**Kick-off memo: serving robot with three trays**

Restaurants and supermarkets ask us for a self-driving robot that carries dishes and goods between staff and guests. Staff load and unload it by hand, from the front and from the rear. We plan 4,000 a year at a works cost of about €2,000 each.

**Load.** Each of the three trays carries 10 kg and takes a crate 350 mm wide, 400 mm long and 170 mm high.

**Building.** It turns on the spot in an aisle 700 mm wide. It crosses thresholds of 8 mm and climbs dry ramps of 5 degrees fully loaded. Staff must see over it, so it stays below 1,550 mm. Two people lift it into a van, so it weighs 55 kg at most.

**Driving.** It moves at 1 m/s or faster and works 10 hours on a charge. It uses 25.2 V lithium packs and our existing 29.4 V, 6 A charger. A pack must come out without dismantling the robot.

**Stopping.** A stop button brings it to rest within 0.6 m from full speed, loaded, even if the software hangs or the supply fails. It must notice feet and downward stair edges ahead of it.

**People.** A touchscreen must face the reader squarely at eye heights from 1.2 to 1.5 m, from 0.7 m away. People will grab the robot by its top: with the base held, it must survive 100 N at screen height in any direction.

**Environment.** Indoors, 5 to 35 °C, on tile that is mopped daily. Drinks will be spilt on it and must not reach the battery or electronics.

Layout, materials, processes and suppliers are open.

**Design reasoning**

**1. Load cases**

I take 55 kg empty, the most allowed, so 85 kg loaded.
- Ramp: 85 × 9.81 × sin 5° = 73 N, plus about 17 N of rolling drag.
- Stop: 0.6 m from 1.2 m/s needs 1.2 m/s². I set 1.5 m/s², which takes 0.48 m and 85 × 1.5 = 128 N.
- Grab: 100 N about 1 m above the base, shared by two supports, gives 50 N m each.

**2. Trays open at both ends**

A single rear mast would block rear loading and carry 3 × 98 N × 0.235 m = 69 N m all day. Two side uprights leave both ends open.

They stand 422 mm apart and lean back 9 degrees. The trays measure 402 × 470 mm, at a pitch of 214 mm. All three are the same part. The lowest is fitted turned round; otherwise the lean would put its front edge 27 mm ahead of the base.

**3. Grip without lifting the casters**

A rigid base with two drive wheels and four casters loses grip when a caster climbs a threshold. Sprung drive wheels fail differently. At a friction of 0.38, 340 N on the tyres is needed to stop the full load, but the empty robot weighs only 540 N. Springs that strong would leave 50 N on each caster.

So each side gets a rocker, pivoted 60 mm ahead of the axle. It carries the drive wheel behind and the front caster ahead. The frame rests on both pivots and two rear casters. With the casters trailing, the tyre takes 92/152 = 61% of the pivot's load, whatever the payload.

At a ramp's foot the rocker turns 5° and the frame follows by 1.2°, so 3.8° of swing is needed. Rubber buffers allow 4.5° with the caster up and 5.1° with it down. An 8 mm threshold under both tyres needs about 4.1°.

The rocker is 30 × 40 mm 6061 bar, sawn and milled. Its pivot is a 12 mm ground pin in plain bushes.

**4. Motors in the wheels**

A geared motor 120 mm long, in line with the wheel, would reach within 50 mm of the centreline, where the battery lies. Hub motors of 6.5 inches leave that space free.

The ramp needs (73 + 17) × 0.086 / 2 = 3.9 N m per wheel; each motor is rated at 5 N m and peaks at 10. At 800 degrees a second the 172 mm tyre runs at 1.2 m/s.

**5. A frame that carries everything**

No cover carries the trays. Their load runs through steel brackets, aluminium cores and steel feet into a two-deck base: a 5 mm chassis and a 3 mm upper plate, 94 mm apart on six posts and four pivot cheeks.

- Cores: 18 × 70 mm 6063 extrusion. The inner wall is 6 mm for the M5 tray threads, the others 3 mm. A fore-and-aft grab stresses the drilled section to about 7 MPa, a sideways one to 50,000 / 1,930 = 26, against 170.
- Feet: 5 mm S235. A sideways grab gives at most 50,000 / (82 × 5² / 6) = 146 MPa across the weakest line of holes, against 235.
- Trays: 2.5 mm 5052 sheet. Even if only the 140 mm strip over the brackets worked, 98 N in the middle of a 336 mm span would give 56 MPa, against at least 130. All 98 N at the tip of one bracket gives 98 × 42.5 / (143 × 3² / 6) = 19 MPa, against 235.

**6. One screen for two eye heights**

A fixed screen suits one reader. A motor would add a drive, its control and a pinch hazard, so the cost aim rules it out. Two bought 2 N m friction hinges let the head lean from 6° forward to 24° back. The head's weight needs about 1 N m of their 4 (estimated mass 1.8 kg). The rest resists about 14 N at the top of the display.

**7. Stopping in two channels**

One contact of the stop button makes the motor driver brake. The other starts a timer that cuts drive power after about 1.5 s, whatever the controller does. With no supply, relays put resistors across the motor phases.

With only the button behind the head, people in front would have to reach round. So a second one, in series, stands on the front of the arch, beside the head and 1.09 m up.

A lidar looks ahead through a slot in the base. Two sensors look down through the same slot and cover the floor from 0.15 to 1.2 m ahead. A depth camera looks upward.

**8. Keeping drink out**

Foam tape seals the deck to the shell, except where the cores pass, behind covers. The upper plate is a closed roof over the battery. The service lid has a gasket, and the deck's screw wells have plugs.

**9. Making 4,000 a year**

- *Covers:* injection-moulded PC-ABS. Thermoforming has cheaper tools, but slots, doorways and screw posts would be trimmed or glued by hand on every robot. At this volume and cost, moulding wins. It asks for drafted walls, hidden gates, and slides for the side openings.
- *Chassis, upper plate, feet, bridge, cradle:* laser-cut and bent steel, without press tools of their own. Each sheet has one thickness and bend radii to match.
- *Trays:* laser-cut, bent and powder-coated. Their brackets are blanked, since six go into each robot.
- *Posts:* turned bar. *Cheeks and axle caps:* sawn and milled bar. *Ballast:* sawn and drilled flat bar.
- *Bought:* hub motors, driver, casters, battery, lidar, cameras, computer, display, hinges, switches.

Shell and deck are screwed through slots that point to the centre. The upright covers are fixed at one screw and float at three. Over 458 mm, 0.1% shrinkage spread and 20 K of growth relative to aluminium make 0.9 mm; the end gap is 1.2 mm.

**10. Cables**

Motor leads leave the axles in free loops, then pass through grommets and P-clips. Head power and stop wires climb the left upright, data the right. Both end in sockets under the hood, so the head is tested separately and plugged in. The front stop button's lead runs from the rear one through a slot in the arch, under the hood, and is pulled off the rear one before the hood is lifted away.

**11. Assembly**

1. Fit rear casters, ballast, posts and buffers to the chassis.
2. Add rockers with cheeks, then front casters and hub motors from below.
3. Fit lidar and pan. The base now stands on its wheels.
4. Add cradle, upper plate, boards, sensors and shell.
5. Bolt on each upright with its foot, then slide the deck down the cores.
6. Lower the arch, with the front stop button in it, into the cores; fit head and hood.
7. Fit upright covers, brackets and rear panel.
8. Slide in the battery; fit strap and door.
9. Fit lid, trays and mats; calibrate and test the stops.

Service: the battery leaves by the rear door, the main boards are reached under the lid once the lowest tray is off, and motors come out from below once their leads are unplugged under the lid and the pan is off.

**12. Check against the brief**

The model doesn't yet have the brakes and their stop circuit, the longer stance, the rest of the ballast and the controller's limits called for below; all must be in before release.

- *Volume:* the processes suit 4,000 a year; line rate to be tested.
- *Crate:* met. 397 × 465 mm inside the lips, and 196 mm of height over the end lip.
- *10 kg a tray:* met by calculation.
- *Loading from both ends:* met.
- *Aisle:* the model sweeps a 600 mm circle; the longer base is to be checked.
- *Height:* met, 1,373 mm at the worst tilt.
- *Mass:* estimated 51 kg, to which brakes, longer base and further ballast may add 4; to be weighed.
- *Speed:* met, 1.2 m/s.
- *Ramp:* met on torque, 3.9 of 5 N m. Grip takes a friction of about 90 / 340 = 0.26, to be tested on a dry ramp.
- *Threshold:* to be tested. I estimate 175 N, 25 N of it from the ballast over the rear casters. The 4 kg that may still come would add 25 × 4 / 3 = 33 N if all of it hung there, and make 208 N; the motors peak at 20 / 0.086 = 233 N.
- *Ten hours:* 25.2 × 24 = 605 Wh allows 60 W on average; to be tested.
- *Pack and charger:* met. The pack comes out behind a door and strap.
- *Stop, supply live:* 0.48 m by calculation, also with a hung computer or controller. With an estimated 340 N on the tyres it needs a friction of 128 / 340 = 0.38, so mopped tile must be tested. If the motor driver's own program hangs, the stop is missed: the robot runs 1.2 × 1.5 = 1.8 m before the timer cuts power. The button's second contact must instead cut drive power and apply the spring-applied brakes, described next, at once; its first must then shut off the driver's bridges, lest both brakings add up and skid the tyres.
- *Stop, supply dead:* missed. Resistor braking starts at about 1.0 m/s² loaded and fades with speed, so it may run 1.2² / 1.0 = 1.4 m. Spring-applied brakes of 85 × 1.5 × 0.086 / 2 = 5.5 N m on each drive wheel must replace the resistors, built into the hub motors because only 18 mm lie between hub and rocker. Whether such motors can be had must be checked; the coils draw on the 60 W, and the run must be tested loaded, grip and tipping also empty and with only the top tray full.
- *Feet and stair edges:* to be tested.
- *Screen:* met, with little to spare at the top. With the eyes 0.7 m ahead, measured level, it squarely faces heights from about 1.13 to 1.52 m.
- *100 N grab:* cores and feet hold by calculation. The hinges slip to their stops, which are to be tested together with neck and bridge.
- *Spills:* to be tested.
- *Temperature:* cover gaps are met; electronics cooling is to be tested.
- *Cost:* not costed; the parts list and assembly time must be priced against €2,000 before release. Manual tilt, repeated trays, sheet parts without press tools and moulded covers serve it.

Trade-offs, accepted only where no change is named:
- Empty and free-standing, the robot lifts its rear casters at an estimated 35 N forward pull on the head, because the frame's front supports lie only 60 mm ahead of the axle. Without its ballast, a 3 kg steel bar under the chassis and 236 mm behind the pivots, it would be 3 × 9.81 × 0.236 / 1.2 = 6 N less. It could fall on someone: it needs pivots and front casters as far forward as tyre load and the 700 mm aisle allow, and as further ballast whatever these and the brakes leave of 55 kg. Keeping the rear casters down at 100 N would take pivots 100 × 1.2 / 540 = 0.22 m ahead of the centre of gravity, about where the front casters stand, and unload the tyres; so the pull at which it falls must be tested and given in the manual.
- There is no holding brake. Unpowered on a ramp, it creeps, and could run into someone; the spring-applied brakes, good for 85 × 1.5 = 128 N, must hold its 85 × 9.81 × sin 5° = 73 N there. The 55 N left would take 1.1 m to stop it from full speed downhill, so the controller must keep it to 0.8 m/s there, which takes 0.5 m.
- The lidar sees little behind. So the controller must bar reversing, and keep room ahead to turn on the spot instead. It must turn at 45 degrees a second at most, as the rear corners swing out unseen: 0.3 m from the middle, they then move at 0.24 m/s.
- Shell and deck are closed rings. Replacing either means removing trays, upright covers and arch.

design.py (build123d, millimetres) builds the pieces and their assembly, and ends with product, the parts list, where each made piece names the folder of its shop programs. Its other words: bodies: what moves as one, the first standing still; joins: how the copies of a body hold; joints: a tree, each at 0 in the pose drawn; holds_by: the pair that keeps a setting, or hand, or load; stops: copies that meet at the end of a range; rolls: how it runs on the floor; cables: drawn only; order: each copy with the way it comes from, and how far; show: about six seconds of the product at work; along: threaded on before the wire is fixed; carries: the load of its use; yearly: how many are made in a year; spec: the ratings, loads, sizes and flows of such a product; drives: what moves each axis; tools: tool points with their payload. Part 1 of 4:

FILE: design.py
"""Self-driving serving robot: three trays between two leaning uprights, a tilting screen head, two hub motors on rockers and four casters."""
import functools
from math import acos, atan2, cos, degrees, hypot, radians, sin, sqrt, tan

from build123d import *


SIDES = (1, -1)  # the robot's left is +x; the screen faces -y
ON_BASE = (Align.CENTER, Align.CENTER, Align.MIN)
CLEARANCE = {3: 3.4, 4: 4.5, 5: 5.5, 6: 6.6, 8: 9}  # ISO 273 medium
WALL, COVER_WALL, SEAM, DRAFT = 3, 2.5, 0.3, 1
WELL_DRAFT, LEAD_IN = 1.5, 0.4
INSIDE_R, SHUT_OFF = COVER_WALL / 2, 3  # the mouldings' inside corners, and the lean of edges along which the mould's halves shut
GATE_ROOM = 0.5  # a gate's vestige has this much room beyond the seam

# Base, outside
PAN_Z, SLOT_Z, SLOT_TOP, DECK_Z = 25, 158, 178, 250
BELT_Z = 54  # the tucked-in edge parts from the shell at its widest line, so that both leave their moulds
HALF_WIDTH, HALF_LENGTH, BOW_R, CORNER_R = 235, 245, 900, 100  # at the deck
WALL_LEAN, TUCK_R = 3, 35
SLOT_END_Y, SLOT_END_SLANT = -176, 16
RIM_BLEND, SCOOP_BLEND, LIP_BLEND, WINDOW_BLEND = 2, 4, 2, 1.5
SHELL_WALL, LEDGE, LAP = 3.6, 16, 3
LEDGE_NOTCH, CORE_PLAY = (-42, 52), 1  # the cores pass the shell's rim and the deck's collars with this play
TAPE, TAPE_INSET = (5, 1), 0.5  # foam tape bonds the deck to the shell's ledge, and keeps spilt drink out of the base
LEDGE_Z = DECK_Z - WALL - TAPE[1]
SCOOP_Y, SCOOP_Z, SCOOP_TILT, SCOOP_HALF, SCOOP_FLARE = -237, 215, 20, 41, 52
WINDOW, WINDOW_UP = (68, 22), 17
PANE_LAP, PANE_T = 2, 2
SHELL_SCREWS = [(s * 212, t * 142) for s in SIDES for t in SIDES]
DECK_SCREWS = [(s * 159, t * 120) for s in SIDES for t in SIDES]
SHRINK_SLOT = 4.8  # shell and deck are screwed down in slots that point to the middle, and so stay centred however they shrink
PAN_SCREWS = [(s * 95, t * 85) for s in SIDES for t in SIDES]
LINER_SCREWS = [(x, SLOT_END_Y + 14) for x in (-150, -55, 55, 150)]
LINER_BOSS_H = 14
WELL_R, WELL_FLOOR_R, RIB, RIB_PITCH, PLUG_L = 7, 1, 1.8, 90, 6

# Service lid in the deck, under the lowest tray
HATCH, HATCH_Y, HATCH_R, LID_BORDER = (264, 312), 8, 30, 16
GASKET_W, GASKET_T, GASKET_FITTED, SEAL_W = 5, 3, 2, 3
LID_SEAT_Z, LID_SCREW_OUT, INSERT_D, INSERT_L, INSERT_HOLE = DECK_Z - WALL - GASKET_FITTED, 9.5, 4, 4, 6.5
LID_SCREWS = [*((s * (HATCH[0] / 2 + LID_SCREW_OUT), HATCH_Y + k * 120) for s in SIDES for k in (-1, 0, 1)), *((0, HATCH_Y + t * (HATCH[1] / 2 + LID_SCREW_OUT)) for t in SIDES)]
RECESS, RECESS_DEPTH, RECESS_AT = (32, 26), 12, (50, HATCH_Y + HATCH[1] / 2 + LID_BORDER + 5)  # a fingertip gets under the lid's rear edge

# Rear panel and battery door
PANEL_HALF, PANEL_LIP, BAY, BAY_Z = 150, (7, 2.5), (256, 56), 213
TAB_X, TAB_Y, TAB_Z, TAB_W = 112, 230, 212, 22
POCKET, POCKET_Y, POCKET_Z = (104, 30), 240, 207
PANEL_X, BUTTON_D, SOCKET_D = {"button": -30, "key": 0, "charge": 30}, 16, 12
LIGHT, LIGHT_Z, LIGHT_Y, LIGHT_SCREW_X, DIFFUSER_T = (170, 6), 231, 232, 92, 1.5
DIFFUSER_GATE_X, GATE_POCKET_W = 25, 12  # the diffuser's gate lies in a pocket of its rebate
BAY_R, DRIP_RIB, DRIP_RIB_Z = 4, (1, 5), 190  # a rib on the panel reaches into the bay, and a foam strip seals it at the top and both sides
DOORWAY, DOORWAY_Z, DOOR_LAP = (216, 82), 131, 5
DOOR_TAB_X, DOOR_TAB_Y, DOOR_TAB_Z = 95, 228, 125  # the battery's strap passes over these tabs

# Uprights, in their own frame: x across, y fore and aft, z along the upright from the deck
LEAN, UPRIGHT_Y = 9, 5
UPRIGHT = Location((0, UPRIGHT_Y, DECK_Z), (-LEAN, 0, 0))
HALF_DEPTH, INNER_X, OUTER_X, EDGE_R = 47, 211, 232, 5.5
COLLAR_H, COLLAR_FLARE, COLLAR_SLOPES, SEAM_H = 20, (14, 34), (20, 40, 60, 85), 777  # the blend runs out inward, and fore and aft
COLLAR_WINDOW, COLLAR_REACH = (-37, 52), 120  # behind the white cover
WHITE_GAP = 0.2
WHITE_X = HALF_WIDTH + WHITE_GAP + WALL
HOOK_Z, HOOK_TOE_Y, HOOK_KNEE_Z, HOOK_R = 148, 10, 240, 5
MOUNT_Y, MOUNT_PITCH, FIRST_MOUNT_H, SPARE_MOUNT_H = 24, 217, 41, 746
MOUNTS_H = [FIRST_MOUNT_H + k * MOUNT_PITCH for k in range(3)]
MOUNTS = [(s * MOUNT_Y, h) for h in (*MOUNTS_H, SPARE_MOUNT_H) for s in SIDES]
COVER_SCREWS_H = [h + 60 for h in MOUNTS_H] + [724]
DATUM_H, FLOAT = COVER_SCREWS_H[1], 0.85  # liner and cover are fixed at one screw, and shrink and grow from there: 0.1 % and 20 K
FLOATING_H = [h for h in COVER_SCREWS_H if h != DATUM_H]
END_GAP, CAP_LAP = 1.2, (1.2, 80, 4)  # their ends have room to do so, and a lip of the cap lies behind the upper gap
TONGUE, LANE_RIBS_H = (2.5, 1.5), (140, 330, 520, 700)
ARCH_TOP = [(OUTER_X, SEAM_H, 0), (OUTER_X - 0.8, 827, 35), (125, 897, 9), (88, 802, 40)]
ARCH_SEAM = [ARCH_TOP[0], (OUTER_X - (828 - SEAM_H) * tan(radians(SHUT_OFF)), 828, 35), *ARCH_TOP[2:]]  # tub and cap part along it, so it leans in up to the shoulder
ARCH_UNDER = [(INNER_X, SEAM_H, 0), (INNER_X - 0.6, 812, 16), (128, 825, 55), (77, 793, 45)]
ARCH_SCREW_X = 195
HOOD_FRONT, HOOD_BACK, HOOD_H = -20, 42, 892
NECK_OPENING, NECK_OPENING_Y, HOOD_NOTCH = (112, 55), 10.5, (66, 872)
FRONT_STOP, STOP_SLOT = (150, 846), (100, 8)  # a second stop button on the arch's front, beside the head; its lead passes a slot in the cap, under the hood

# Trays
TRAY, TRAY_R, TRAY_T = (402, 470), 70, 2.5
SIDE_LIP, END_LIP, LIP_SLANT, LIP_R = 19, 15, 4, 4
TRAY_EDGE, RELIEF_R = 0.3, 2  # its cut edges are broken, and the corners at its bend reliefs rounded
TRAY_AHEAD, SCREW_OFFSET, TRAY_SCREW_X, TRAY_SCREW_PITCH = 34.5, 24.5, 180, 110  # the lowest tray is fitted turned round, and so lies further back
TRAY_SCREWS = [(s * TRAY_SCREW_X, SCREW_OFFSET + t * TRAY_SCREW_PITCH / 2) for s in SIDES for t in SIDES]  # under the mat
TRAY_SLOT, MAT_POCKET = 8.5, (14, 1.1)  # the slots take up 2 mm either way between the uprights
BRACKET_T, BRACKET_RISE, BRACKET_DROP, BRACKET_TIP, BRACKET_HALF = 3, 18, 34, 13, 42
SPACER_D, SPACER_L = 8, 3  # steel sleeves lead the screws' force through the liner
BRACKET_X = INNER_X + COVER_WALL - SPACER_L
MAT_T, MAT_RIB_H, MAT_PITCH = 2.2, 0.7, 9

# Head, in its own frame: origin in the middle of the glass, y up, z to the back
HEAD_TILT, HEAD_CENTRE = 14, (0, 47, 1223)
HEAD = Location(Plane(HEAD_CENTRE, x_dir=(-1, 0, 0), z_dir=(0, cos(radians(HEAD_TILT)), -sin(radians(HEAD_TILT)))))
FACE, FACE_R, HEAD_DEPTH, RIM_LIP, GLASS_T = (201, 304), 54, 65, 2, 2
GLASS_TAPE = (8, 0.5)  # a frame of foam tape bonds the glass, and lets the rim grow with heat
GLASS_SEAT = GLASS_T + GLASS_TAPE[1]
RIM_DRAFT = 1.5
DISPLAY, DISPLAY_Y = (143, 229, 4.5), -10  # 10.1 inch module
EYE = (-57, 130)
GRILLES, GRILLE_Z, GRILLE_RADII, GRILLE_SLOT = ((68, 0), (14, 180)), 30, (5, 10, 15), 2
BACK_H, BACK_INSET, BACK_LAND = 6, 8, 1.3
HUMP, HUMP_Y, HUMP_H = (198, 98), 63, 28
VENTS, VENT = [(k * 8, y) for y in (-10, 128) for k in range(-5, 6)], (16, 2.5)
SKY_D, SKY_Z, MIC_PITCH, MIC_Z = 16, 40, 16, 17  # ceiling camera and microphones on top
SKY_PANE = (22, 1)  # it lies flush in a rebate
MICROPHONES = [(k - 2.5) * MIC_PITCH for k in range(6)]
CARRIER_Z, CARRIER_T = 12, 2.5
CARRIER_SCREWS = [(s * 84, y) for s in SIDES for y in (-80, 100)]
BACK_SCREWS = [(s * x, y) for s in SIDES for x, y in ((72, -112), (69, 125))]
NECK_NOTCH_HALF, NECK_NOTCH_Y = 39, -70

# Chassis
CHASSIS_Z, CHASSIS_T, CHASSIS_INSET, PLATE_Z, PLATE_T = 87, 5, 14, 186, 3
CHASSIS_TOP, PLATE_TOP = CHASSIS_Z + CHASSIS_T, PLATE_Z + PLATE_T
POST_D, POST_L, POST_THREAD, POST_HOLE, POST_CHAMFER = 16, PLATE_Z - CHASSIS_TOP, (8, 18), (6.8, 23), 0.5
POST_X, POST_Y, ROCKER_X, TOE_POST_Y = 187, 112, 138, 76
POSTS = [(s * x, y) for s in SIDES for x, y in ((POST_X, POST_Y), (POST_X, -POST_Y), (ROCKER_X, TOE_POST_Y))]
CASTER_Y, REAR_CASTER_X = 172, 150
FRONT_CASTERS, REAR_CASTERS = [(s * ROCKER_X, -CASTER_Y) for s in SIDES], [(s * REAR_CASTER_X, CASTER_Y) for s in SIDES]
CASTER_R, CASTER_W, CASTER_TRAIL, CASTER_ROOM, CASTER_PLATE, CASTER_HOLES = 31.5, 24, 20, 55, (60, 3), 46
CASTER_SCREWS = [(x + s * CASTER_HOLES / 2, y + t * CASTER_HOLES / 2) for x, y in REAR_CASTERS for s in SIDES for t in SIDES]
CASTER_STEM, STEM_FLATS, STEM_THREAD, STEM_DRILL, STEM_OPENING = (10, 15), 19, (10, 18), 8.5, (56, 60)
CASTER_SWING = (-3.5, 8.5)  # a front caster moves this far forward and back as its rocker swings
MOTOR_LEAD_X, MOTOR_LEAD_Y, MOTOR_LEAD_D, HEAD_LEAD_D, P_CLIP_REACH = 106, 70, 6, 5, 10
GROMMETS = {"battery": (58, 191), "key": (0, 191), "gauge": (-61, 191), "lidar": (-100, -132), "left": (MOTOR_LEAD_X, MOTOR_LEAD_Y - 4), "right": (-MOTOR_LEAD_X, MOTOR_LEAD_Y - 4)}
GROMMET_HOLE = 30
MOTOR_CLIPS = [(s * (MOTOR_LEAD_X - P_CLIP_REACH), 30) for s in SIDES]
# The upper plate is a closed roof over the battery. Its windows lie over the rear casters, and its edge is cut back under the notches of the shell's ledge.
PLATE_WINDOWS = [*((s * 130, 172, 66, 56) for s in SIDES), *((s * HALF_WIDTH, UPRIGHT_Y, 38, 130) for s in SIDES)]
CHASSIS_WINDOWS = [(0, -30, 110, 190), (0, 140, 110, 100)]
BALLAST, BALLAST_Y, BALLAST_SCREWS = (180, 72, 30), 176, [(s * 82, y) for s in SIDES for y in (160, 201)]  # it hangs between the rear casters; its screws end beside the battery's way out

# Drive wheels and suspension
WHEEL_X, TYRE_R, TYRE_W, RIM_R = 192, 86, 45, 71  # 6.5 inch hub motor
AXLE_D, AXLE_FLAT, AXLE_END, HUB_BEARINGS = 16, 6, 76, (-19, 7)
# On each side a rocker carries the drive wheel and the front caster, and the frame rests on its pivot and on the rear caster.
# So the tyres bear about two fifths of the weight, empty or loaded and on any floor, and nothing pushes the frame up off its casters.
ROCKER, ROCKER_ENDS, ROCKER_Z, PIVOT_Y, PIVOT_Z = (30, 40), (-188, 58), TYRE_R + AXLE_FLAT, -60, 120
RELIEFS, RELIEF_DEPTHS = ((-156, -27), (27, ROCKER_ENDS[1])), (15, 17)  # where it crosses the chassis, at the front and at the rear
PIVOT_PIN, PIVOT_SCREW = (12, 55), (6, 8)
PIVOT_PIN_D = PIVOT_PIN[0] - 0.03  # f7, for wrapped bushes to ISO 3547 in H7 seats
BUSH, BUSH_FLANGE, SIDE_PLAY = (14, 12), (20, 1), 0.3
CHEEK, CHEEK_SCREW_Y, DOWEL, DOWEL_PLAY = (12, 40), 13, (6, 12), 0.1
CHEEK_OFFSET = ROCKER[0] / 2 + SIDE_PLAY + BUSH_FLANGE[1] + CHEEK[0] / 2
INNER_CHEEKS, OUTER_CHEEKS = ([(s * (ROCKER_X + way * CHEEK_OFFSET), PIVOT_Y) for s in SIDES] for way in (-1, 1))
CHEEKS = [spot for pair in zip(INNER_CHEEKS, OUTER_CHEEKS) for spot in pair]
M6_THREAD, M6_HOLE, DOWEL_SEAT, DOWEL_ROOM = (6, 15), (5, 19), 7, 1  # blind holes in rocker and cheek
CLAMP, CAP_H, CLAMP_GAP = (ROCKER[0], 50), 21, 1
CLAMP_SCREWS = [(s * 9, t * 17) for s in SIDES for t in SIDES]
CLAMP_DOWELS, CLAMP_DOWEL, CLAMP_DOWEL_SEAT = [(0, t * 17) for t in SIDES], (5, 30), 12
BUFFER_D, BUFFER_H, BUFFER_STUD, BUFFERS_Y = 20, 8, (6, 10), (43, -128)
BUFFERS = [(s * ROCKER_X, y) for s in SIDES for y in BUFFERS_Y]


def swing_to(buffer_y):
    """The rocker's angle when it meets the buffer at that place; positive with its caster down."""
    lever, drop = abs(buffer_y - PIVOT_Y) + BUFFER_D / 2, PIVOT_Z - CHASSIS_TOP - BUFFER_H
    angle = degrees(acos((PIVOT_Z - ROCKER_Z - RELIEF_DEPTHS[buffer_y > PIVOT_Y]) / hypot(lever, drop)) - atan2(lever, drop))
    return round(angle if buffer_y < PIVOT_Y else -angle, 2)


TRAVEL = [swing_to(y) for y in BUFFERS_Y]  # enough for a step of 10 mm under any wheel, and for the foot and the crest of a ramp of 5 degrees

# Battery, sensors and boards in the base
SHEET_T, PAD_T, PAD_FITTED, PAD_SIZE, PAD_X, PAD_H = 2, 5, 3.3, (44, 24), 46, 59
BATTERY, BATTERY_Y = (150, 230, 76), 40  # it lies on the chassis, between the pivots and the rear casters, and slides out through the door at the rear
BATTERY_PLUGS, BATTERY_PLUG_H = {"battery": 58, "key": -44, "gauge": -61}, 24
CRADLE_HALF, CRADLE_H, CRADLE_END, CRADLE_LIP = BATTERY[0] / 2 + 1, BATTERY[2] + 1, BATTERY[1] / 2 + PAD_FITTED, 26
CRADLE_SCREW_X, STRAP_T = CRADLE_HALF + 15, 4
CRADLE_SCREWS = [(s * CRADLE_SCREW_X, t * 94) for s in SIDES for t in SIDES]
DRIVER, DRIVER_AT = (150, 97, 31), (50, -78)
DRIVER_HOLES = [(s * 70, t * 42) for s in SIDES for t in SIDES]
DRIVER_SCREWS = [(DRIVER_AT[0] + x, DRIVER_AT[1] + y) for x, y in DRIVER_HOLES]
LIDAR_Y, LIDAR_Z, LIDAR_D, LIDAR_BASE, LIDAR_H = -212, 124, 46, (54, 28), 59
LIDAR_SCREWS, STAND_HALF, STAND_SCREW_X = [(s * 19, t * 16) for s in SIDES for t in SIDES], 33, 47
BRIM_Z = CHASSIS_Z - SHEET_T
STAND_H, STAND_SCREWS = LIDAR_Z - SHEET_T - BRIM_Z, [(s * STAND_SCREW_X, LIDAR_Y) for s in SIDES]
CAMERA, CAMERA_BEHIND, CAMERA_SCREW_X = (68, 18, 14), 20, 20
CAMERA_FEET = [(s * 22, -141) for s in SIDES]
# Two floor sensors look down through the lidar slot from above the lidar's plane, and see the floor from 0.15 to 1.2 m ahead of the shell.
FLOOR_SENSOR, FLOOR_EYE, FLOOR_TILT, FLOOR_EYE_EDGE, FLOOR_NOTCH_Y = (36, 26, 8), (100, -223, 181), 30, 5, -212
FLOOR_SCREWS, FLOOR_FEET = [(s * 12, 17) for s in SIDES], [(s * 11, -201) for s in SIDES]
FLOOR_FOOT_SCREWS = [(s * FLOOR_EYE[0] + x, y) for s in SIDES for x, y in FLOOR_FEET]
DRIVER_PLUGS = {name: (x, DRIVER[1] / 2 + 5) for name, x in (("left", MOTOR_LEAD_X - DRIVER_AT[0]), ("stop", 32), ("supply", 8), ("bus", -16), ("phases", -38), ("right", -56))}
BOARD_T, BOARD_CORNER, BOARD_MARGIN, STANDOFF_H = 1.6, 3, 5, 12
CLINCH = {3: (4.2, 6.3, 1.5), 4: (5.4, 7.9, 2)}  # self-clinching nuts and standoffs: hole, body, height of the nut
P_CLIP_T = 1
LEAD_Z = PLATE_Z + STANDOFF_H + P_CLIP_T + MOTOR_LEAD_D / 2
POWER_BOARD, POWER_AT = (180, 110), (0, 96)
MOTION_BOARD, MOTION_AT = (96, 90), (-76, -62)
LIGHT_BOARD = (200, 14)
POWER_PLUGS = {"battery": (58, 44), "drives": (58, -44), "brake": (3, -42), "stop": (-36, -47), "logic": (-64, -47), "head": (-47, 0), "charge": (30, 47), "button": (-30, 46)}
MOTION_PLUGS = {"driver": (30, 37), "supply": (6, 37), "lights": (-16, 37), "gauge": (-30, 37), "data": (-42, -4), "lidar": (-41, -24), "camera": (-10, -35), "right": (12, -37), "left": (28, -37)}
LIGHT_PLUG_X = -74

# Frame inside the uprights and the arch
CORE_X, CORE, CORE_WALLS, CORE_H = INNER_X + COVER_WALL, (18, 70), (6, 3), (-55, 765)
CORE_MITRE = 30  # the slanted top leads the bridge's leg in
FOOT_T, FOOT_HALF, FOOT_X, FOOT_TOP, FOOT_SHOULDER, TOE_MARGIN = 5, 127, 172, 243, 217, 10
FOOT_EAR = (216, 10)  # two flat ears reach out under the core, so that an upright stands by itself until it is bolted
FOOT_PINS = [(s * POST_X, t * 90) for s in SIDES for t in SIDES]
FOOT_SCREWS = [(s * 22, h) for s in SIDES for h in (-39, -21)]
FOOT_DOWELS = [(s * 28, -30) for s in SIDES]  # a dowel and a diamond pin set the upright's lean
DIAMOND_HEAD, DIAMOND_LAND, DIAMOND_WAIST = 5.96, 1, 4  # its lands stand square to the line between both, whose length may then be 0.12 off
DIAMOND_SHANK, DIAMOND_COLLAR, COLLAR_SEAT = 6.02, (8, 1.5), (8.5, 1.6)  # its shank is p6; its collar lies in a drilled recess of the core, shut in by the foot
DRILL_POINT = 118
COLLAR_DEPTH = COLLAR_SEAT[1] + (COLLAR_SEAT[0] - DIAMOND_COLLAR[0]) / 2 / tan(radians(DRILL_POINT / 2))  # where the collar stops on the recess's floor
BRIDGE_H, BRIDGE_T, BRIDGE_W, BRIDGE_END, BRIDGE_SLOPE = 828, 5, 62, 732, (123, 71)
BRIDGE_SCREWS_H, MOUNT_THREAD = (742, 764), 5
CORE_INNER_HOLES = {MOUNT_THREAD: MOUNTS, CLEARANCE[6]: FOOT_SCREWS, CLEARANCE[3]: [(0, DATUM_H)], 4.6: [(0, h) for h in FLOATING_H]}
CORE_OUTER_HOLES = {11: FOOT_SCREWS, 9: [(0, h) for h in COVER_SCREWS_H], CLEARANCE[5]: [(0, h) for h in BRIDGE_SCREWS_H]}
NECK_H, NECK_T, NECK_HALF, NECK_Y = 803, 4, 28, (-15, 30)
NECK_SCREWS, HOOD_SCREWS, STOP_Y = [(s * 12, y) for s in SIDES for y in (-5, 21)], [(s * 44, 4) for s in SIDES], 20
CABLE_X, CABLE_Y, ARCH_CABLE_Y, CABLE_Z = 223, 39.5, 35, 230
ARCH_SOCKET, ARCH_SOCKET_X, ARCH_SOCKET_HOLES = (20, 12.5, 16), 43, [(s * 5.5, -14) for s in SIDES]
ARCH_SOCKET_Y = ARCH_CABLE_Y + (HEAD_LEAD_D - ARCH_SOCKET[1]) / 2
ARCH_SOCKET_SCREWS = [(s * ARCH_SOCKET_X + x, ARCH_SOCKET_Y + y) for s in SIDES for x, y in ARCH_SOCKET_HOLES]

# Inside the head
TILT_AT, TILT_RANGE = (0, -110, 35), (-10, 20)
TILT = (UPRIGHT.inverse() * HEAD * Pos(TILT_AT)).position
HINGE_R, HINGE_L, HINGE_EARS, HINGE_FOOT = 12, 24, (18, 42), 19
HINGE_X = NECK_HALF + 3
CARRIER, CARRIER_R, SHELF = (184, 280), 45, (44, 56)
CARRIER_BACK = CARRIER_Z + CARRIER_T
SHELF_Y = CARRIER[1] / 2 + 2 * CARRIER_T
SKY_SCREW_X = 12
COMPUTER, COMPUTER_Y = (100, 120), 30
COMPUTER_PLUGS = {"supply": (-14, -55), "data": (14, -55), "display": (0, -44), "left": (-42, 0), "right": (42, 0), "eye": (-28, 55), "sky": (0, 55), "voice": (28, 55)}
SPEAKER, SPEAKER_X, SPEAKER_Y, SPEAKER_EAR = (19, 86, 29), 78, 41, (-7, 29)
HINGE_SCREWS = [(s * (HINGE_X + HINGE_L / 2 + 2), TILT_AT[1] + t * HINGE_FOOT) for s in SIDES for t in SIDES]
SPEAKER_SCREWS = [(s * (SPEAKER_X + SPEAKER_EAR[0]), SPEAKER_Y + t * SPEAKER_EAR[1]) for s in SIDES for t in SIDES]


# ---------------------------------------------------------------- outlines and features that several pieces share
def outline(corners):
    """A closed outline through corners (x, y) or (x, y, radius)."""
    points = [Vector(c[0], c[1]) for c in corners]
    ends = []
    for k, corner in enumerate(corners):
        here, radius = points[k], corner[2] if len(corner) > 2 else 0
        back, on = (points[k - 1] - here).normalized(), (points[(k + 1) % len(points)] - here).normalized()
        half = radians(back.get_angle(on)) / 2
        reach = radius / tan(half) if radius else 0
        ends.append((here + back * reach, here + (back + on).normalized() * (radius / sin(half) - radius) if radius else None, here + on * reach))
    edges = []
    for (start, crown, end), following in zip(ends, ends[1:] + ends[:1]):
        if crown is not None:
            edges.append(Edge.make_three_point_arc(start, crown, end))
        if (following[0] - end).length > 1e-6:
            edges.append(Edge.make_line(end, following[0]))
    face = Face(Wire(edges))
    return face if face.normal_at().Z > 0 else -face


def shifted(corners, by):
    """An open line of corners, moved to its left; its radii stay concentric."""
    points = [Vector(c[0], c[1]) for c in corners]
    lefts = [Vector(0, 0, 1).cross(b - a).normalized() for a, b in zip(points, points[1:])]
    moved = []
    for corner, here, a, b in zip(corners, points, lefts[:1] + lefts, lefts + lefts[-1:]):
        spot, radius = here + (a + b) * (by / (1 + a.dot(b))), corner[2] if len(corner) > 2 else 0
        moved.append((spot.X, spot.Y, radius - by * (1 if a.cross(b).Z > 0 else -1) if radius else 0))
    return moved


def both_sides(half):
    """Corners of the +x half, followed by their mirror images."""
    return [*half, *((-c[0], *c[1:]) for c in reversed(half))]


def bent(outside, thickness):
    """Section of bent sheet: corners of one face, the metal on their left, inside radius one thickness."""
    middle = [(x, y, 1.5 * thickness if 0 < k < len(outside) - 1 else 0) for k, (x, y, _) in enumerate(shifted(outside, thickness / 2))]
    return outline(shifted(middle, -thickness / 2) + shifted(middle, thickness / 2)[::-1])


def pad(width, height, radius):
    return outline([(s * width / 2, t * height / 2, radius) for s, t in ((1, 1), (-1, 1), (-1, -1), (1, -1))])


def at(x=0, y=0, z=0, way=(0, 0, 1)):
    return Location(Plane((x, y, z), z_dir=way))


def holes(places, diameter, depth):
    """Holes from each place along its z."""
    with Locations(*places):
        Cylinder(diameter / 2, depth, align=ON_BASE, mode=Mode.SUBTRACT)


def seats(places, diameter, depth):
    """Reamed H7 holes from each place along its z, with a lead-in at the mouth."""
    holes(places, diameter, depth)
    with Locations(*places):
        Cone(diameter / 2 + LEAD_IN, diameter / 2, LEAD_IN, align=ON_BASE, mode=Mode.SUBTRACT)


def tapped(places, thread, hole):
    """Blind tapped holes: diameter and depth of the thread, and of the drilled hole under it."""
    holes(places, *thread)
    holes(places, *hole)


def slots(plane, spots, length, width, depth):
    """Slots along the plane's x, cut along its z."""
    with BuildSketch(mode=Mode.PRIVATE) as cut:
        with Locations(*spots):
            SlotOverall(length, width)
    extrude(plane * cut.sketch, depth, mode=Mode.SUBTRACT)


def pegs(places, radius, height, draft=DRAFT, mode=Mode.ADD):
    """Drafted bosses: each has its tip at the place and widens along the place's z."""
    with Locations(*places):
        return Cone(radius, radius + height * tan(radians(draft)), height, align=ON_BASE, mode=mode)


def wells(places, depth, hole, wall=COVER_WALL, radius=WELL_R):
    """Hollow posts with a screw seat at the bottom: the tip lies at the place, the mouth opens depth further along its z."""
    with BuildPart(mode=Mode.PRIVATE) as bore:
        pegs([at(z=wall)], radius - 2, depth + 5, WELL_DRAFT)
        fillet(bore.faces().sort_by(Axis.Z)[0].edges(), WELL_FLOOR_R)
    posts = pegs(places, radius, depth - 0.5, WELL_DRAFT)
    add([place * bore.part for place in places], mode=Mode.SUBTRACT)
    holes(places, hole, wall)
    return posts


def shrink_slots(spots):
    """Slots in the floors of the wells that stand on the upper plate"""
    for x, y in spots:
        slots(Plane((x, y, PLATE_TOP), x_dir=(x, y, 0), z_dir=(0, 0, 1)), [(0, 0)], SHRINK_SLOT, CLEARANCE[3], COVER_WALL)


def well_roots(builder, spots, z):
    """The circles in which wells meet a level wall at height z."""
    circles = builder.edges().filter_by(GeomType.CIRCLE)
    return [circles.filter_by(lambda e: (e.arc_center - Vector(x, y, z)).length < 0.01).sort_by(SortBy.RADIUS)[-1] for x, y in spots]


def plan(z, inset=0.0):
    """The base seen from above at height z: straight sides, bowed ends, round corners."""
    grow = (DECK_Z - z) * tan(radians(WALL_LEAN)) - inset
    corner_x, bow_y = HALF_WIDTH - CORNER_R, HALF_LENGTH - BOW_R
    centre = Vector(corner_x, bow_y + sqrt((BOW_R - CORNER_R) ** 2 - corner_x**2))
    toward = (centre - Vector(0, bow_y)).normalized()
    side, crown, joint = (centre + way.normalized() * (CORNER_R + grow) for way in (Vector(1, 0), Vector(1, 0) + toward, toward))
    edges = []
    for s in SIDES:
        spot = lambda v, i, j: Vector(s * i * v.X, s * j * v.Y, z)
        edges += [Edge.make_line(spot(side, 1, -1), spot(side, 1, 1)),
                  Edge.make_three_point_arc(spot(side, 1, 1), spot(crown, 1, 1), spot(joint, 1, 1)),
                  Edge.make_three_point_arc(spot(joint, 1, 1), (0, s * (HALF_LENGTH + grow), z), spot(joint, -1, 1)),
                  Edge.make_three_point_arc(spot(joint, -1, 1), spot(crown, -1, 1), spot(side, -1, 1))]
    return Face(Wire(edges))


@functools.cache
def hull(bottom, top, inset=0.0):
    """The leaning wall of the base between two heights, as a solid."""
    with BuildPart() as body:
        extrude(plan(bottom, inset), top - bottom, dir=(0, 0, 1), taper=WALL_LEAN)
    return body.part


# ---------------------------------------------------------------- shells of the base
@functools.cache
def pan_body(inset=0.0):
    heights = [PAN_Z + inset + (BELT_Z - PAN_Z - inset) * k / 4 for k in range(5)]
    tuck = lambda z: TUCK_R - sqrt((TUCK_R - inset) ** 2 - (BELT_Z - z) ** 2) + (BELT_Z - z) * tan(radians(DRAFT))
    with BuildPart() as body:
        loft([Pos(0, 0, z - BELT_Z) * plan(BELT_Z, tuck(z)) for z in heights])
    return body.part


def pan_openings():
    """Room for the drive wheels and the swivelling casters"""
    with BuildSketch() as openings:
        add([Pos(s * WHEEL_X, 0) * pad(TYRE_W + 10, 160, 10) for s in SIDES])
        with Locations(*REAR_CASTERS):
            Circle(CASTER_ROOM)
        with Locations(*((x, y + sum(CASTER_SWING) / 2) for x, y in FRONT_CASTERS)):
            SlotCenterToCenter(CASTER_SWING[1] - CASTER_SWING[0], 2 * CASTER_ROOM, rotation=90)
    return openings.faces()


def make_pan():
    openings = pan_openings()
    with BuildPart() as pan:
        add(pan_body())
        extrude(plan(BELT_Z, (WALL + SEAM) / 2), LAP - SEAM, dir=(0, 0, 1), taper=WALL_LEAN)
        add(pan_body(WALL), mode=Mode.SUBTRACT)
        fillet(pan.faces().filter_by(Axis.Z).sort_by(Axis.Z)[1].edges(), WALL)
        extrude(plan(BELT_Z, WALL), LAP, dir=(0, 0, 1), mode=Mode.SUBTRACT)
        for opening in openings:
            extrude(Pos(0, 0, PAN_Z) * opening, 2 * WALL, mode=Mode.SUBTRACT)
        wells([at(x, y, CHASSIS_Z, (0, 0, -1)) for x, y in PAN_SCREWS], CHASSIS_Z - PAN_Z, CLEARANCE[5], radius=WELL_R + 1)
        fillet(well_roots(pan, PAN_SCREWS, PAN_Z + WALL), INSIDE_R)
    return pan.part


@functools.cache
def slot_section(less=0.0):
    """The lidar slot's floor and back wall, seen from the side, with all that lies under and behind them."""
    wall_y, floor_z, top_z = SLOT_END_Y + 1 + less, SLOT_Z - SEAM - less, PLATE_Z - less
    return Plane.YZ * outline([(-300, floor_z), (wall_y, floor_z, 1.5 + less), (wall_y + 1.5, top_z, 4 - less), (-100, top_z), (-100, 100), (-300, 100)])


def make_slot_liner():
    with BuildPart() as liner:
        extrude(slot_section(), 300, both=True)
        extrude(slot_section(COVER_WALL), 300, both=True, mode=Mode.SUBTRACT)
        add(hull(SLOT_Z - 10, PLATE_Z + 5, SHELL_WALL + 0.4), mode=Mode.INTERSECT)
        split(bisect_by=Plane.XZ.offset(-SLOT_END_Y - 24), keep=Keep.TOP)
        holes([at(0, LIDAR_Y, SLOT_Z - WALL)], LIDAR_D + 4, WALL)
        bosses = [at(x, y, PLATE_Z - LINER_BOSS_H) for x, y in LINER_SCREWS]
        pegs(bosses, 3.4, LINER_BOSS_H - 1)
        pegs([at(x, y, PLATE_Z, (0, 0, -1)) for x, y in LINER_SCREWS], 1.3, LINER_BOSS_H, 0.6, Mode.SUBTRACT)
    return liner.part


def ledge_opening():
    """The opening in the shell's ledge, with a lug at each screw"""
    with BuildSketch() as opening:
        add(Pos(0, 0, -DECK_Z) * plan(DECK_Z, LEDGE))
        with Locations((0, SCOOP_Y + 26)):
            Rectangle(600, 200, align=(Align.CENTER, Align.MAX), mode=Mode.SUBTRACT)
        with Locations(*((x + (10 if x > 0 else -10), y) for x, y in SHELL_SCREWS)):
            SlotCenterToCenter(20, 24, mode=Mode.SUBTRACT)
    return opening.face()


def core_notches():
    """The ledge's only gaps: one for each core and its lead, behind the white covers"""
    (front, rear), sections = LEDGE_NOTCH, []
    for z in (DECK_Z - 25, DECK_Z):
        x, wider = CORE_X + CORE[0] + CORE_PLAY + (DECK_Z - z) * tan(radians(0.6)), (LEDGE_Z - z) * tan(radians(SHUT_OFF))
        sections.append(Pos(0, 0, z) * outline(both_sides([(x, front - wider), (x, rear + wider)])))
    with BuildPart() as notches:
        loft(sections, ruled=True)
    return notches.part


def scoop_plane(behind=0.0):
    """The back of the camera scoop: y runs up its slope, z looks forward and upward."""
    return Plane((0, SCOOP_Y, SCOOP_Z), x_dir=(1, 0, 0), z_dir=(0, -cos(radians(SCOOP_TILT)), sin(radians(SCOOP_TILT)))).offset(-behind)


@functools.cache
def scoop(grow=0.0):
    depth, height = 30, 90
    section = lambda half, floor, radius: outline(both_sides([(half, floor, radius), (half + 0.3 * (height - floor), height)]))
    back = SCOOP_HALF + grow / 2
    with BuildPart() as body:
        loft([scoop_plane(grow) * section(back, -0.6 * grow, 12 + grow / 2),
              scoop_plane(grow - depth) * section(back + depth * tan(radians(SCOOP_FLARE)) - 6, -0.6 * grow - 0.6 * depth, 22)], ruled=True)
        floor = min(body.faces().filter_by(GeomType.PLANE), key=lambda f: f.distance_to(scoop_plane(grow).from_local_coords((0, 40, 0))))
        fillet(floor.edges().sort_by(Axis.Z)[:-1], 6 + grow)
    return body.part


@functools.cache
def shell_body(inset=0.0):
    with BuildPart() as body:
        add(hull(BELT_Z, DECK_Z - (WALL + inset if inset else 0), inset))
        add(scoop(inset), mode=Mode.SUBTRACT)
    return body.part


def looking_back(shape):
    """A shape in x and z, as a face inside the rear wall that looks outward."""
    return -(Plane.XZ.offset(25 - HALF_LENGTH) * shape)


def doorway(grow=0.0):
    """The battery's way out, as a face inside the rear wall that looks outward"""
    return -(Plane.XZ.offset(15 - HALF_LENGTH) * Pos(0, DOORWAY_Z) * pad(DOORWAY[0] + 2 * grow, DOORWAY[1] + 2 * grow, 4 + grow))


@functools.cache
def front_windows(grow=0.0):
    """The camera window and the lidar slot."""
    centre = scoop_plane().from_local_coords((0, WINDOW_UP))
    width, height = WINDOW[0] - 0.4 + 2 * grow, WINDOW[1] * cos(radians(SCOOP_TILT)) - 0.4 + 2 * grow
    low, high, end = SLOT_Z - grow, SLOT_TOP + grow, SLOT_END_Y + 2 * grow
    slot = [(-300, low - 1.2), (end, low, 2.5), (end - SLOT_END_SLANT, high, 8), (-300, high + 1.2)]
    with BuildPart() as camera:
        extrude(Plane.XZ.offset(-centre.Y - 9) * Pos(0, centre.Z) * pad(width, height, height / 2 - 0.1), 80, taper=-DRAFT)
    with BuildPart() as lidar:
        extrude(Plane.YZ * outline(slot), 300, both=True)
    return camera.part, lidar.part


@functools.cache
def rear_windows():
    """The service bay and the battery's doorway"""
    with BuildPart() as bay:
        extrude(looking_back(Pos(0, BAY_Z) * pad(*BAY, BAY_R)), 80, taper=-DRAFT)
    with BuildPart() as door:
        extrude(doorway(), 70, taper=-DRAFT)
    return bay.part, door.part


def deck_outline(inset):
    """The deck's edge: the shell's rim, less the camera scoop."""
    with BuildPart() as slab:
        extrude(plan(DECK_Z, inset), WALL, dir=(0, 0, -1))
        add(scoop(inset), mode=Mode.SUBTRACT)
    return slab.faces().sort_by(Axis.Z)[-1]


def edges_between(builder, one, other, way=-1):
    """The edges in which the surfaces of two solids meet, at the front or the rear."""
    one, other = one.shell(), other.shell()
    return [e for e in builder.edges() if way * e.position_at(0.5).Y > 0 and max(skin.distance_to(e.position_at(0.5)) for skin in (one, other)) < 0.01]


def make_shell():
    wall, (camera, lidar) = hull(BELT_Z, DECK_Z + 5), front_windows()
    with BuildPart() as shell:
        add(shell_body())
        fillet(edges_between(shell, wall, scoop()), SCOOP_BLEND)
        fillet(shell.faces().sort_by(Axis.Z)[-1].edges(), RIM_BLEND)
        add([camera, lidar], mode=Mode.SUBTRACT)
        fillet(edges_between(shell, scoop(), camera), WINDOW_BLEND)
        fillet(edges_between(shell, wall, lidar), LIP_BLEND)
        add(shell_body(SHELL_WALL), mode=Mode.SUBTRACT)
        extrude(plan(BELT_Z, (WALL - SEAM) / 2), LAP, dir=(0, 0, 1), taper=WALL_LEAN, mode=Mode.SUBTRACT)
        extrude(deck_outline(WALL), WALL, dir=(0, 0, -1), mode=Mode.SUBTRACT)
        extrude(deck_outline(WALL + 0.1), DECK_Z - LEDGE_Z, dir=(0, 0, -1), mode=Mode.SUBTRACT)
        extrude(Pos(0, 0, LEDGE_Z) * ledge_opening(), SHELL_WALL, dir=(0, 0, -1), mode=Mode.SUBTRACT)
        add([*rear_windows(), core_notches()], mode=Mode.SUBTRACT)
        wells([at(x, y, PLATE_TOP) for x, y in SHELL_SCREWS], LEDGE_Z - PLATE_TOP, CLEARANCE[3])
        shrink_slots(SHELL_SCREWS)
    return shell.part


def make_deck_tape(way):
    """One length runs round the front of the ledge and one round the rear, each from notch to notch."""
    edge = Pos(0, 0, -DECK_Z) * deck_outline(WALL + SEAM)
    outer, inner = (Face(edge.outer_wire().offset_2d(-inset)) for inset in (TAPE_INSET, TAPE_INSET + TAPE[0]))
    with BuildPart() as tape:
        extrude(outer, TAPE[1], dir=(0, 0, 1))
        extrude(inner, TAPE[1], dir=(0, 0, 1), mode=Mode.SUBTRACT)
        split(bisect_by=Plane((0, LEDGE_NOTCH[way > 0], 0), z_dir=(0, way, 0)))
    return tape.part


def make_camera_pane():
    with BuildPart() as pane:
        with BuildSketch():
            SlotOverall(WINDOW[0] + 2 * PANE_LAP, WINDOW[1] + 2 * PANE_LAP)
        extrude(amount=PANE_T)
    return pane.part


@functools.cache
def collar(side, inset=0.0):
    """The stump on the deck that an upright stands on; it runs out into the deck in a hollow blend."""
    first, last = radians(COLLAR_SLOPES[0]), radians(COLLAR_SLOPES[-1])
    sections = []
    for slope in map(radians, COLLAR_SLOPES):
        rise, run = (cos(first) - cos(slope)) / (cos(first) - cos(last)), (sin(last) - sin(slope)) / (sin(last) - sin(first))
        inward, along = (flare * run - inset * sin(slope) for flare in COLLAR_FLARE)
        height = (COLLAR_H + SEAM + (0.5 if inset else 0)) * rise - SEAM - inset * cos(slope)
        place = Location((side * (INNER_X + 30), UPRIGHT_Y, DECK_Z), (-LEAN * rise, 0, 0)) * Pos(0, 0, height)
        sections.append(place * pad(60 + 2 * inward, 2 * (HALF_DEPTH + along), EDGE_R + inward))
    with BuildPart() as body:
        loft(sections)
        if inset:
            extrude(sections[0], WALL, dir=(0, 0, -1))
    return body.part


@functools.cache
def collar_room(wall):
    """The hollows in both collars. They are open to the outside only behind the white covers"""
    x, (front, rear) = HALF_WIDTH - WALL - 2 * SEAM - wall, COLLAR_WINDOW
    top = DECK_Z + COLLAR_H + 8
    core_way = pad(CORE[0] / 2, CORE[1] + 6, 1)
    with BuildPart(mode=Mode.PRIVATE) as bounds:
        extrude(Pos(0, 0, DECK_Z - 2 * WALL) * pad(2 * x, 2 * COLLAR_REACH, 0), 40, taper=DRAFT)
        extrude(Pos(0, (front + rear) / 2, DECK_Z - 2 * WALL) * pad(600, rear - front, 0), 40, taper=SHUT_OFF)
    with BuildPart() as room:
        add([collar(side, wall) for side in SIDES])
        add(bounds.part, mode=Mode.INTERSECT)
        extrude([Pos(s * (CORE_X - CORE_PLAY + CORE[0] / 4), upright_y(DECK_Z + COLLAR_H), top) * -core_way for s in SIDES], COLLAR_H + 8, taper=-0.6)
    return room.part


def finger_recess(grow=0.0):
    """Its floor"""
    return Pos(*RECESS_AT, DECK_Z - RECESS_DEPTH - grow) * pad(RECESS[0] + 2 * grow, RECESS[1] + 2 * grow, 8 + grow)


def hatch(z, grow=0.0):
    """The service opening in the deck"""
    return Pos(0, HATCH_Y, z) * pad(HATCH[0] + 2 * grow, HATCH[1] + 2 * grow, HATCH_R + grow)


def ribs(count, length):
    """A square grid of ribs under the deck or its lid"""
    for turn in (0, 90):
        extrude([Rot(0, 0, turn) * Pos((k - count // 2) * RIB_PITCH, 0, DECK_Z - WALL) * -pad(RIB, length, 0) for k in range(count)], 3 * WALL, taper=DRAFT)


def make_deck():
    rim_z = LID_SEAT_Z - 3 * WALL
    with BuildPart() as deck:
        for side in SIDES:
            add(collar(side))
        extrude(plan(DECK_Z - WALL, WALL + SEAM + 0.2), 40, dir=(0, 0, 1), taper=0.6, mode=Mode.INTERSECT)
        extrude(deck_outline(WALL + SEAM), WALL, dir=(0, 0, -1))
        split(bisect_by=Plane.XZ.offset(WALL + SEAM + GATE_ROOM - HALF_LENGTH))  # a flat on the rear edge sinks the gate
        add(collar_room(COVER_WALL), mode=Mode.SUBTRACT)
        ribs(5, 4.2 * RIB_PITCH)
        wells([at(x, y, PLATE_TOP) for x, y in DECK_SCREWS], DECK_Z - PLATE_TOP, CLEARANCE[3])
        shrink_slots(DECK_SCREWS)
        extrude(-hatch(DECK_Z - WALL, LID_BORDER + SEAM + WALL), DECK_Z - LID_SEAT_Z, taper=DRAFT)  # the lid's seat
        extrude(-hatch(LID_SEAT_Z - WALL, RIB + SEAM), 2 * WALL, taper=DRAFT)
        pegs([at(x, y, rim_z) for x, y in LID_SCREWS], INSERT_D, 2 * WALL + 1)
        extrude(finger_recess(COVER_WALL), RECESS_DEPTH, taper=-DRAFT)
        extrude(finger_recess(), RECESS_DEPTH + 1, taper=-DRAFT, mode=Mode.SUBTRACT)
        extrude(hatch(LID_SEAT_Z, LID_BORDER + SEAM), 2 * WALL, taper=-DRAFT, mode=Mode.SUBTRACT)
        extrude(-hatch(LID_SEAT_Z), 4 * WALL, taper=-DRAFT, mode=Mode.SUBTRACT)
        holes([at(x, y, LID_SEAT_Z, (0, 0, -1)) for x, y in LID_SCREWS], INSERT_D, INSERT_HOLE)
    return deck.part


def make_deck_plug():
    """It shuts a screw well, flush with the deck."""
    radius = WELL_R - 2 + (DECK_Z - PLUG_L - PLATE_TOP - COVER_WALL) * tan(radians(WELL_DRAFT))
    with BuildPart() as plug:
        pegs([at(z=-PLUG_L)], radius + 0.1, PLUG_L, WELL_DRAFT)
    return plug.part

def make_lid():
    """It lies flush with the deck. Its eight feet are screwed down hard, and so set the gasket's squeeze."""
    under = DECK_Z - WALL
    with BuildPart() as lid:
        extrude(-hatch(under, -1), 3 * WALL, taper=DRAFT)
        extrude(-hatch(under, -1 - RIB), 3 * WALL, taper=-DRAFT, mode=Mode.SUBTRACT)
        ribs(3, 4.2 * RIB_PITCH)
        extrude(-hatch(under, -1), 3 * WALL, taper=DRAFT, mode=Mode.INTERSECT)
        extrude(hatch(under, LID_BORDER), WALL, taper=DRAFT)
        feet = [at(x, y, LID_SEAT_Z) for x, y in LID_SCREWS]
        pegs(feet, INSERT_D, GASKET_FITTED + 1)
        holes(feet, CLEARANCE[3], DECK_Z - LID_SEAT_Z)
    return lid.part


def make_gasket():
    with BuildPart() as gasket:
        extrude(hatch(0, GASKET_W), GASKET_T)
        extrude(hatch(0), GASKET_T, mode=Mode.SUBTRACT)
    return gasket.part


# ---------------------------------------------------------------- covers of the uprights and the arch
def channel_section(back_x, tip_x, inset=0.0, draft=DRAFT):
    """One half of an upright's section: flat at back_x, round edges, drafted flanks that end at tip_x."""
    way = 1 if tip_x > back_x else -1
    half = HALF_DEPTH - inset
    lean = abs(tip_x - back_x) * tan(radians(draft))
    corners = [(tip_x, half), (back_x + way * inset, half - lean, EDGE_R - inset)]
    return outline(corners + [(c[0], -c[1], *c[2:]) for c in reversed(corners)])


def make_collar_seal():
    """A foam strip on the collar, under the liner's end; it presses on the core too."""
    with BuildPart() as seal:
        extrude(channel_section(INNER_X, OUTER_X - 1), GASKET_T)
        extrude(channel_section(INNER_X, OUTER_X - 1, SEAL_W), GASKET_T, mode=Mode.SUBTRACT)
    return seal.part


def make_liner():
    start, draft = COLLAR_H + GASKET_FITTED, (OUTER_X - INNER_X) * tan(radians(0.6))
    length = SEAM_H - END_GAP - start
    face, lane = Plane((INNER_X, 0, 0), x_dir=(0, 0, 1), z_dir=(1, 0, 0)), (CORE[1] / 2 + 2 * SEAM, HALF_DEPTH - 2)
    notch = [(OUTER_X, HEAD_LEAD_D / 2 + SEAM), (CABLE_X - HEAD_LEAD_D / 2, HEAD_LEAD_D / 2 + 0.1, 2.4)]
    with BuildPart() as liner:
        extrude(Pos(0, 0, start) * channel_section(INNER_X, OUTER_X), length)
        extrude(Pos(0, 0, start) * channel_section(INNER_X, OUTER_X, COVER_WALL, SHUT_OFF), length, mode=Mode.SUBTRACT)
        ends = [(OUTER_X, start), (OUTER_X, start + length), (INNER_X, start + length - draft), (INNER_X, start + draft)]
        extrude(Plane.XZ * outline(ends), HALF_DEPTH + 1, both=True, mode=Mode.INTERSECT)
        # Notched ribs hold the head's lead in the lane beside the core
        extrude([face.offset(COVER_WALL) * Pos(h, s * sum(lane) / 2) * pad(RIB, lane[1] - lane[0], 0) for s in SIDES for h in LANE_RIBS_H], 14, taper=0.6)
        extrude([Pos(0, s * CABLE_Y) * outline(notch + [(c[0], -c[1], *c[2:]) for c in reversed(notch)]) for s in SIDES], SEAM_H, mode=Mode.SUBTRACT)
        slots(face, [(h, y) for y, h in MOUNTS], SPACER_D + SEAM + 2 * FLOAT, SPACER_D + SEAM, COVER_WALL)
        slots(face, [(h, 0) for h in FLOATING_H], CLEARANCE[3] + 2 * FLOAT, CLEARANCE[3], COVER_WALL)
        holes([at(INNER_X, 0, DATUM_H, (1, 0, 0))], CLEARANCE[3], COVER_WALL)
    return liner.part


def upright_y(z, across=0.0):
    """Fore-and-aft place, at height z, of a line that runs up the upright."""
    return UPRIGHT_Y + across / cos(radians(LEAN)) + (z - DECK_Z) * tan(radians(LEAN))


def cover_bosses():
    return [UPRIGHT * at(CORE_X + CORE_WALLS[0], 0, h, (1, 0, 0)) for h in COVER_SCREWS_H]


def lap_rebate():
    """Room for the cap's lip in the upper end of the left cover"""
    thickness, width, length = CAP_LAP
    with BuildPart() as rebate:
        floor = Plane.YZ.offset(WHITE_X - WALL + thickness + SEAM) * Pos(0, SEAM_H) * -pad(width + 4 * SEAM, 2 * (length + END_GAP), 0)
        extrude(UPRIGHT * floor, 2 * (thickness + SEAM), taper=-SHUT_OFF)
    return rebate.part


def flank_end_z(x):
    """Where the white cover's flanks end, clear of the shell's rim."""
    return DECK_Z + END_GAP - (x - OUTER_X) * tan(radians(SHUT_OFF))


@functools.cache
def make_left_cover():
    hook = [(upright_y(DECK_Z + 5, -HALF_DEPTH), DECK_Z + 5), (upright_y(HOOK_KNEE_Z, -HALF_DEPTH), HOOK_KNEE_Z, 8), (HOOK_TOE_Y, HOOK_Z, 14), (300, HOOK_Z), (300, DECK_Z + 5)]
    with BuildPart() as foot:
        add(hull(HOOK_Z - 5, DECK_Z, -WHITE_GAP - WALL))
        add(hull(HOOK_Z - 5, DECK_Z, -WHITE_GAP), mode=Mode.SUBTRACT)
        extrude(Plane.YZ.offset(PANEL_HALF + SEAM) * outline(hook), 100, mode=Mode.INTERSECT)
    with BuildPart() as cover:
        extrude(UPRIGHT * Pos(0, 0, -20) * channel_section(WHITE_X, OUTER_X), SEAM_H + 20 - END_GAP)
        extrude(UPRIGHT * Pos(0, 0, -20) * channel_section(WHITE_X, OUTER_X, WALL, SHUT_OFF), SEAM_H + 20, mode=Mode.SUBTRACT)
        split(bisect_by=Plane.XY.offset(DECK_Z))
        add(lap_rebate(), mode=Mode.SUBTRACT)
        edge, low, top = HALF_DEPTH - SEAM, DECK_Z + END_GAP, DECK_Z + END_GAP + 2 * HOOK_R
        throat = [(upright_y(top, edge), top), (upright_y(low + 0.1, edge), low + 0.1, HOOK_R), (upright_y(low, edge) + 1.4 * HOOK_R, low + 0.1), (upright_y(low, edge) + 1.4 * HOOK_R, DECK_Z),
                  (upright_y(DECK_Z, edge - 2), DECK_Z), (upright_y(top, edge - 2), top)]
        extrude(Plane.YZ.offset(OUTER_X) * outline(throat), WALL)
        inside = WHITE_X - WALL
        extrude(Plane.XZ * outline([(OUTER_X, DECK_Z), (inside, DECK_Z), (inside, flank_end_z(inside)), (OUTER_X, low)]), 2 * HALF_DEPTH, both=True, mode=Mode.SUBTRACT)
        add(foot.part)
        for side in SIDES:  # a tongue inside each flank of the liner keeps the seam shut
            root = Plane((OUTER_X + WALL + 0.5, side * (HALF_DEPTH - COVER_WALL - WHITE_GAP - TONGUE[1] / 2), (COLLAR_H + SEAM_H) / 2), x_dir=(0, 0, 1), z_dir=(-1, 0, 0))
            extrude(UPRIGHT * (root * pad(SEAM_H - COLLAR_H - 20, TONGUE[1], 0)), TONGUE[0] + WALL + 0.5, taper=DRAFT)
        pegs(cover_bosses(), 3.1, HALF_WIDTH + 1 - CORE_X - CORE_WALLS[0], 0.6)
        pegs([b * Pos(0, 0, 14) * Rot(180, 0, 0) for b in cover_bosses()], 1.1, 14, 0.6, Mode.SUBTRACT)
    return cover.part


def make_right_cover():
    with BuildPart() as cover:
        add(mirror(make_left_cover(), Plane.YZ, mode=Mode.PRIVATE))
    return cover.part


def panel_pocket(grow=0.0):
    with BuildPart() as body:
        extrude(at(0, POCKET_Y - grow, POCKET_Z, (0, 1, 0)) * Rot(0, 0, 90) * pad(POCKET[0] + 2 * grow, POCKET[1] + 2 * grow, 8 + grow), 20, taper=-3)
        fillet(body.faces().sort_by(Axis.Y)[0].edges(), INSIDE_R + grow)
    return body.part


def panel_skin(out):
    """The base's wall at the height of the rear panel, that far outside the panel's back."""
    return hull(HOOK_Z - 5, DECK_Z + 5, -WHITE_GAP - out)


@functools.cache
def bay_strip(less, thickness, taper, insets):
    """A strip along the top and both sides of the service bay: its outer face lies `less` inside the opening, and it spans two insets from the shell's face"""
    arch = lambda less, low: looking_back(outline(both_sides([(BAY[0] / 2 - less, low), (BAY[0] / 2 - less, BAY_Z + BAY[1] / 2 - less, BAY_R - less)])))
    with BuildPart() as strip:
        extrude(arch(less, DRIP_RIB_Z), 30, taper=-DRAFT)
        extrude(arch(less + thickness, DRIP_RIB_Z - 5), 30, taper=taper, mode=Mode.SUBTRACT)
        add(hull(SLOT_TOP, DECK_Z, insets[0]), mode=Mode.INTERSECT)
        add(hull(SLOT_TOP, DECK_Z, insets[1]), mode=Mode.SUBTRACT)
    return strip.part


def make_bay_seal():
    return bay_strip(GASKET_FITTED - GASKET_T, GASKET_T, -DRAFT, (0.1, 0.1 + SEAL_W))


@functools.cache
def light_pane(grow=0.0):
    """The diffuser, or its rebate in the panel's face"""
    with BuildPart() as pane:
        extrude(looking_back(Pos(0, LIGHT_Z) * pad(LIGHT[0] + 2 * (PANE_LAP + grow), LIGHT[1] + 2 * (PANE_LAP + grow), PANE_LAP + grow)), 50)
        add(panel_skin(WALL + grow), mode=Mode.INTERSECT)
        add(panel_skin(WALL - DIFFUSER_T), mode=Mode.SUBTRACT)
    return pane.part


def make_rear_panel():
    """A lip at each end holds down the wing of a white cover."""
    span = lambda half, over=0: looking_back(outline(both_sides([(half, HOOK_Z - over), (half, DECK_Z + over)])))
    with BuildPart() as panel:
        add(panel_skin(WALL + SEAM + PANEL_LIP[1]))
        with BuildPart(mode=Mode.SUBTRACT):
            middle = extrude(span(PANEL_HALF - 3.5, 4), 50, taper=-DRAFT)
            add(panel_skin(WALL), mode=Mode.SUBTRACT)
        with BuildPart(mode=Mode.SUBTRACT):
            add(panel_skin(WALL + SEAM))
            under_lips = extrude(span(PANEL_HALF - 0.5, 4), 50, taper=-DRAFT, mode=Mode.SUBTRACT)
        with BuildPart(mode=Mode.SUBTRACT):
            add(panel_skin(0))
            add(panel_pocket(COVER_WALL), mode=Mode.SUBTRACT)
        add(panel_pocket(), mode=Mode.SUBTRACT)
        extrude(span(PANEL_HALF + PANEL_LIP[0]), 50, taper=0.6, mode=Mode.INTERSECT)
        for skin, other in ((WALL, middle), (WALL + SEAM, under_lips), (0, panel_pocket(COVER_WALL))):
            fillet(edges_between(panel, panel_skin(skin), other, 1), INSIDE_R)
        for s in SIDES:
            post = wells([at(s * TAB_X, TAB_Y, TAB_Z, (0, 1, 0))], 12.5, CLEARANCE[3])
            fillet(edges_between(panel, panel_skin(0), post, 1), INSIDE_R)
        bosses = [at(s * LIGHT_SCREW_X, LIGHT_Y, LIGHT_Z, (0, 1, 0)) for s in SIDES]
        pegs(bosses, 3.1, 11)
        holes(bosses, 2.3, 9)
        with Locations((0, HALF_LENGTH, LIGHT_Z)):
            Box(LIGHT[0], 20, LIGHT[1], mode=Mode.SUBTRACT)
        add(light_pane(WHITE_GAP), mode=Mode.SUBTRACT)
        with BuildPart(mode=Mode.SUBTRACT):
            extrude(looking_back(Pos(DIFFUSER_GATE_X, LIGHT_Z - LIGHT[1] / 2) * pad(GATE_POCKET_W, 2 * (PANE_LAP + WHITE_GAP + GATE_ROOM), 0)), 50)
            add(panel_skin(WALL - DIFFUSER_T), mode=Mode.SUBTRACT)
        add(bay_strip(GASKET_FITTED, DRIP_RIB[0], DRAFT, (-WHITE_GAP - 0.5, DRIP_RIB[1])))
        for name, x in PANEL_X.items():
            holes([at(x, POCKET_Y, POCKET_Z, (0, -1, 0))], (BUTTON_D if name == "button" else SOCKET_D) + 0.2, WALL)
        extrude(doorway(DOOR_LAP), 50, taper=-0.6, mode=Mode.SUBTRACT)
    return panel.part


def make_battery_door():
    low, high = DOORWAY_Z - DOORWAY[1], DOORWAY_Z + DOORWAY[1]
    with BuildPart() as door:
        add(hull(low, high, -WHITE_GAP - WALL))
        add(hull(low, high, -WHITE_GAP), mode=Mode.SUBTRACT)
        extrude(doorway(DOOR_LAP), 50, taper=0.6, mode=Mode.INTERSECT)
        wells([at(s * DOOR_TAB_X, DOOR_TAB_Y, DOOR_TAB_Z, (0, 1, 0)) for s in SIDES], 20.5, CLEARANCE[4])
    return door.part


def make_diffuser():
    return light_pane()


def arch_line(half, by=0.0, below=0.0):
    """The arch's upper or lower edge from the left seam to the right one, moved outward by `by`."""
    (x0, h0, _), (x1, h1, _) = half[:2]
    return shifted(both_sides([(x0 - (x1 - x0) * below / (h1 - h0), h0 - below, 0), *half[1:]]), -by)
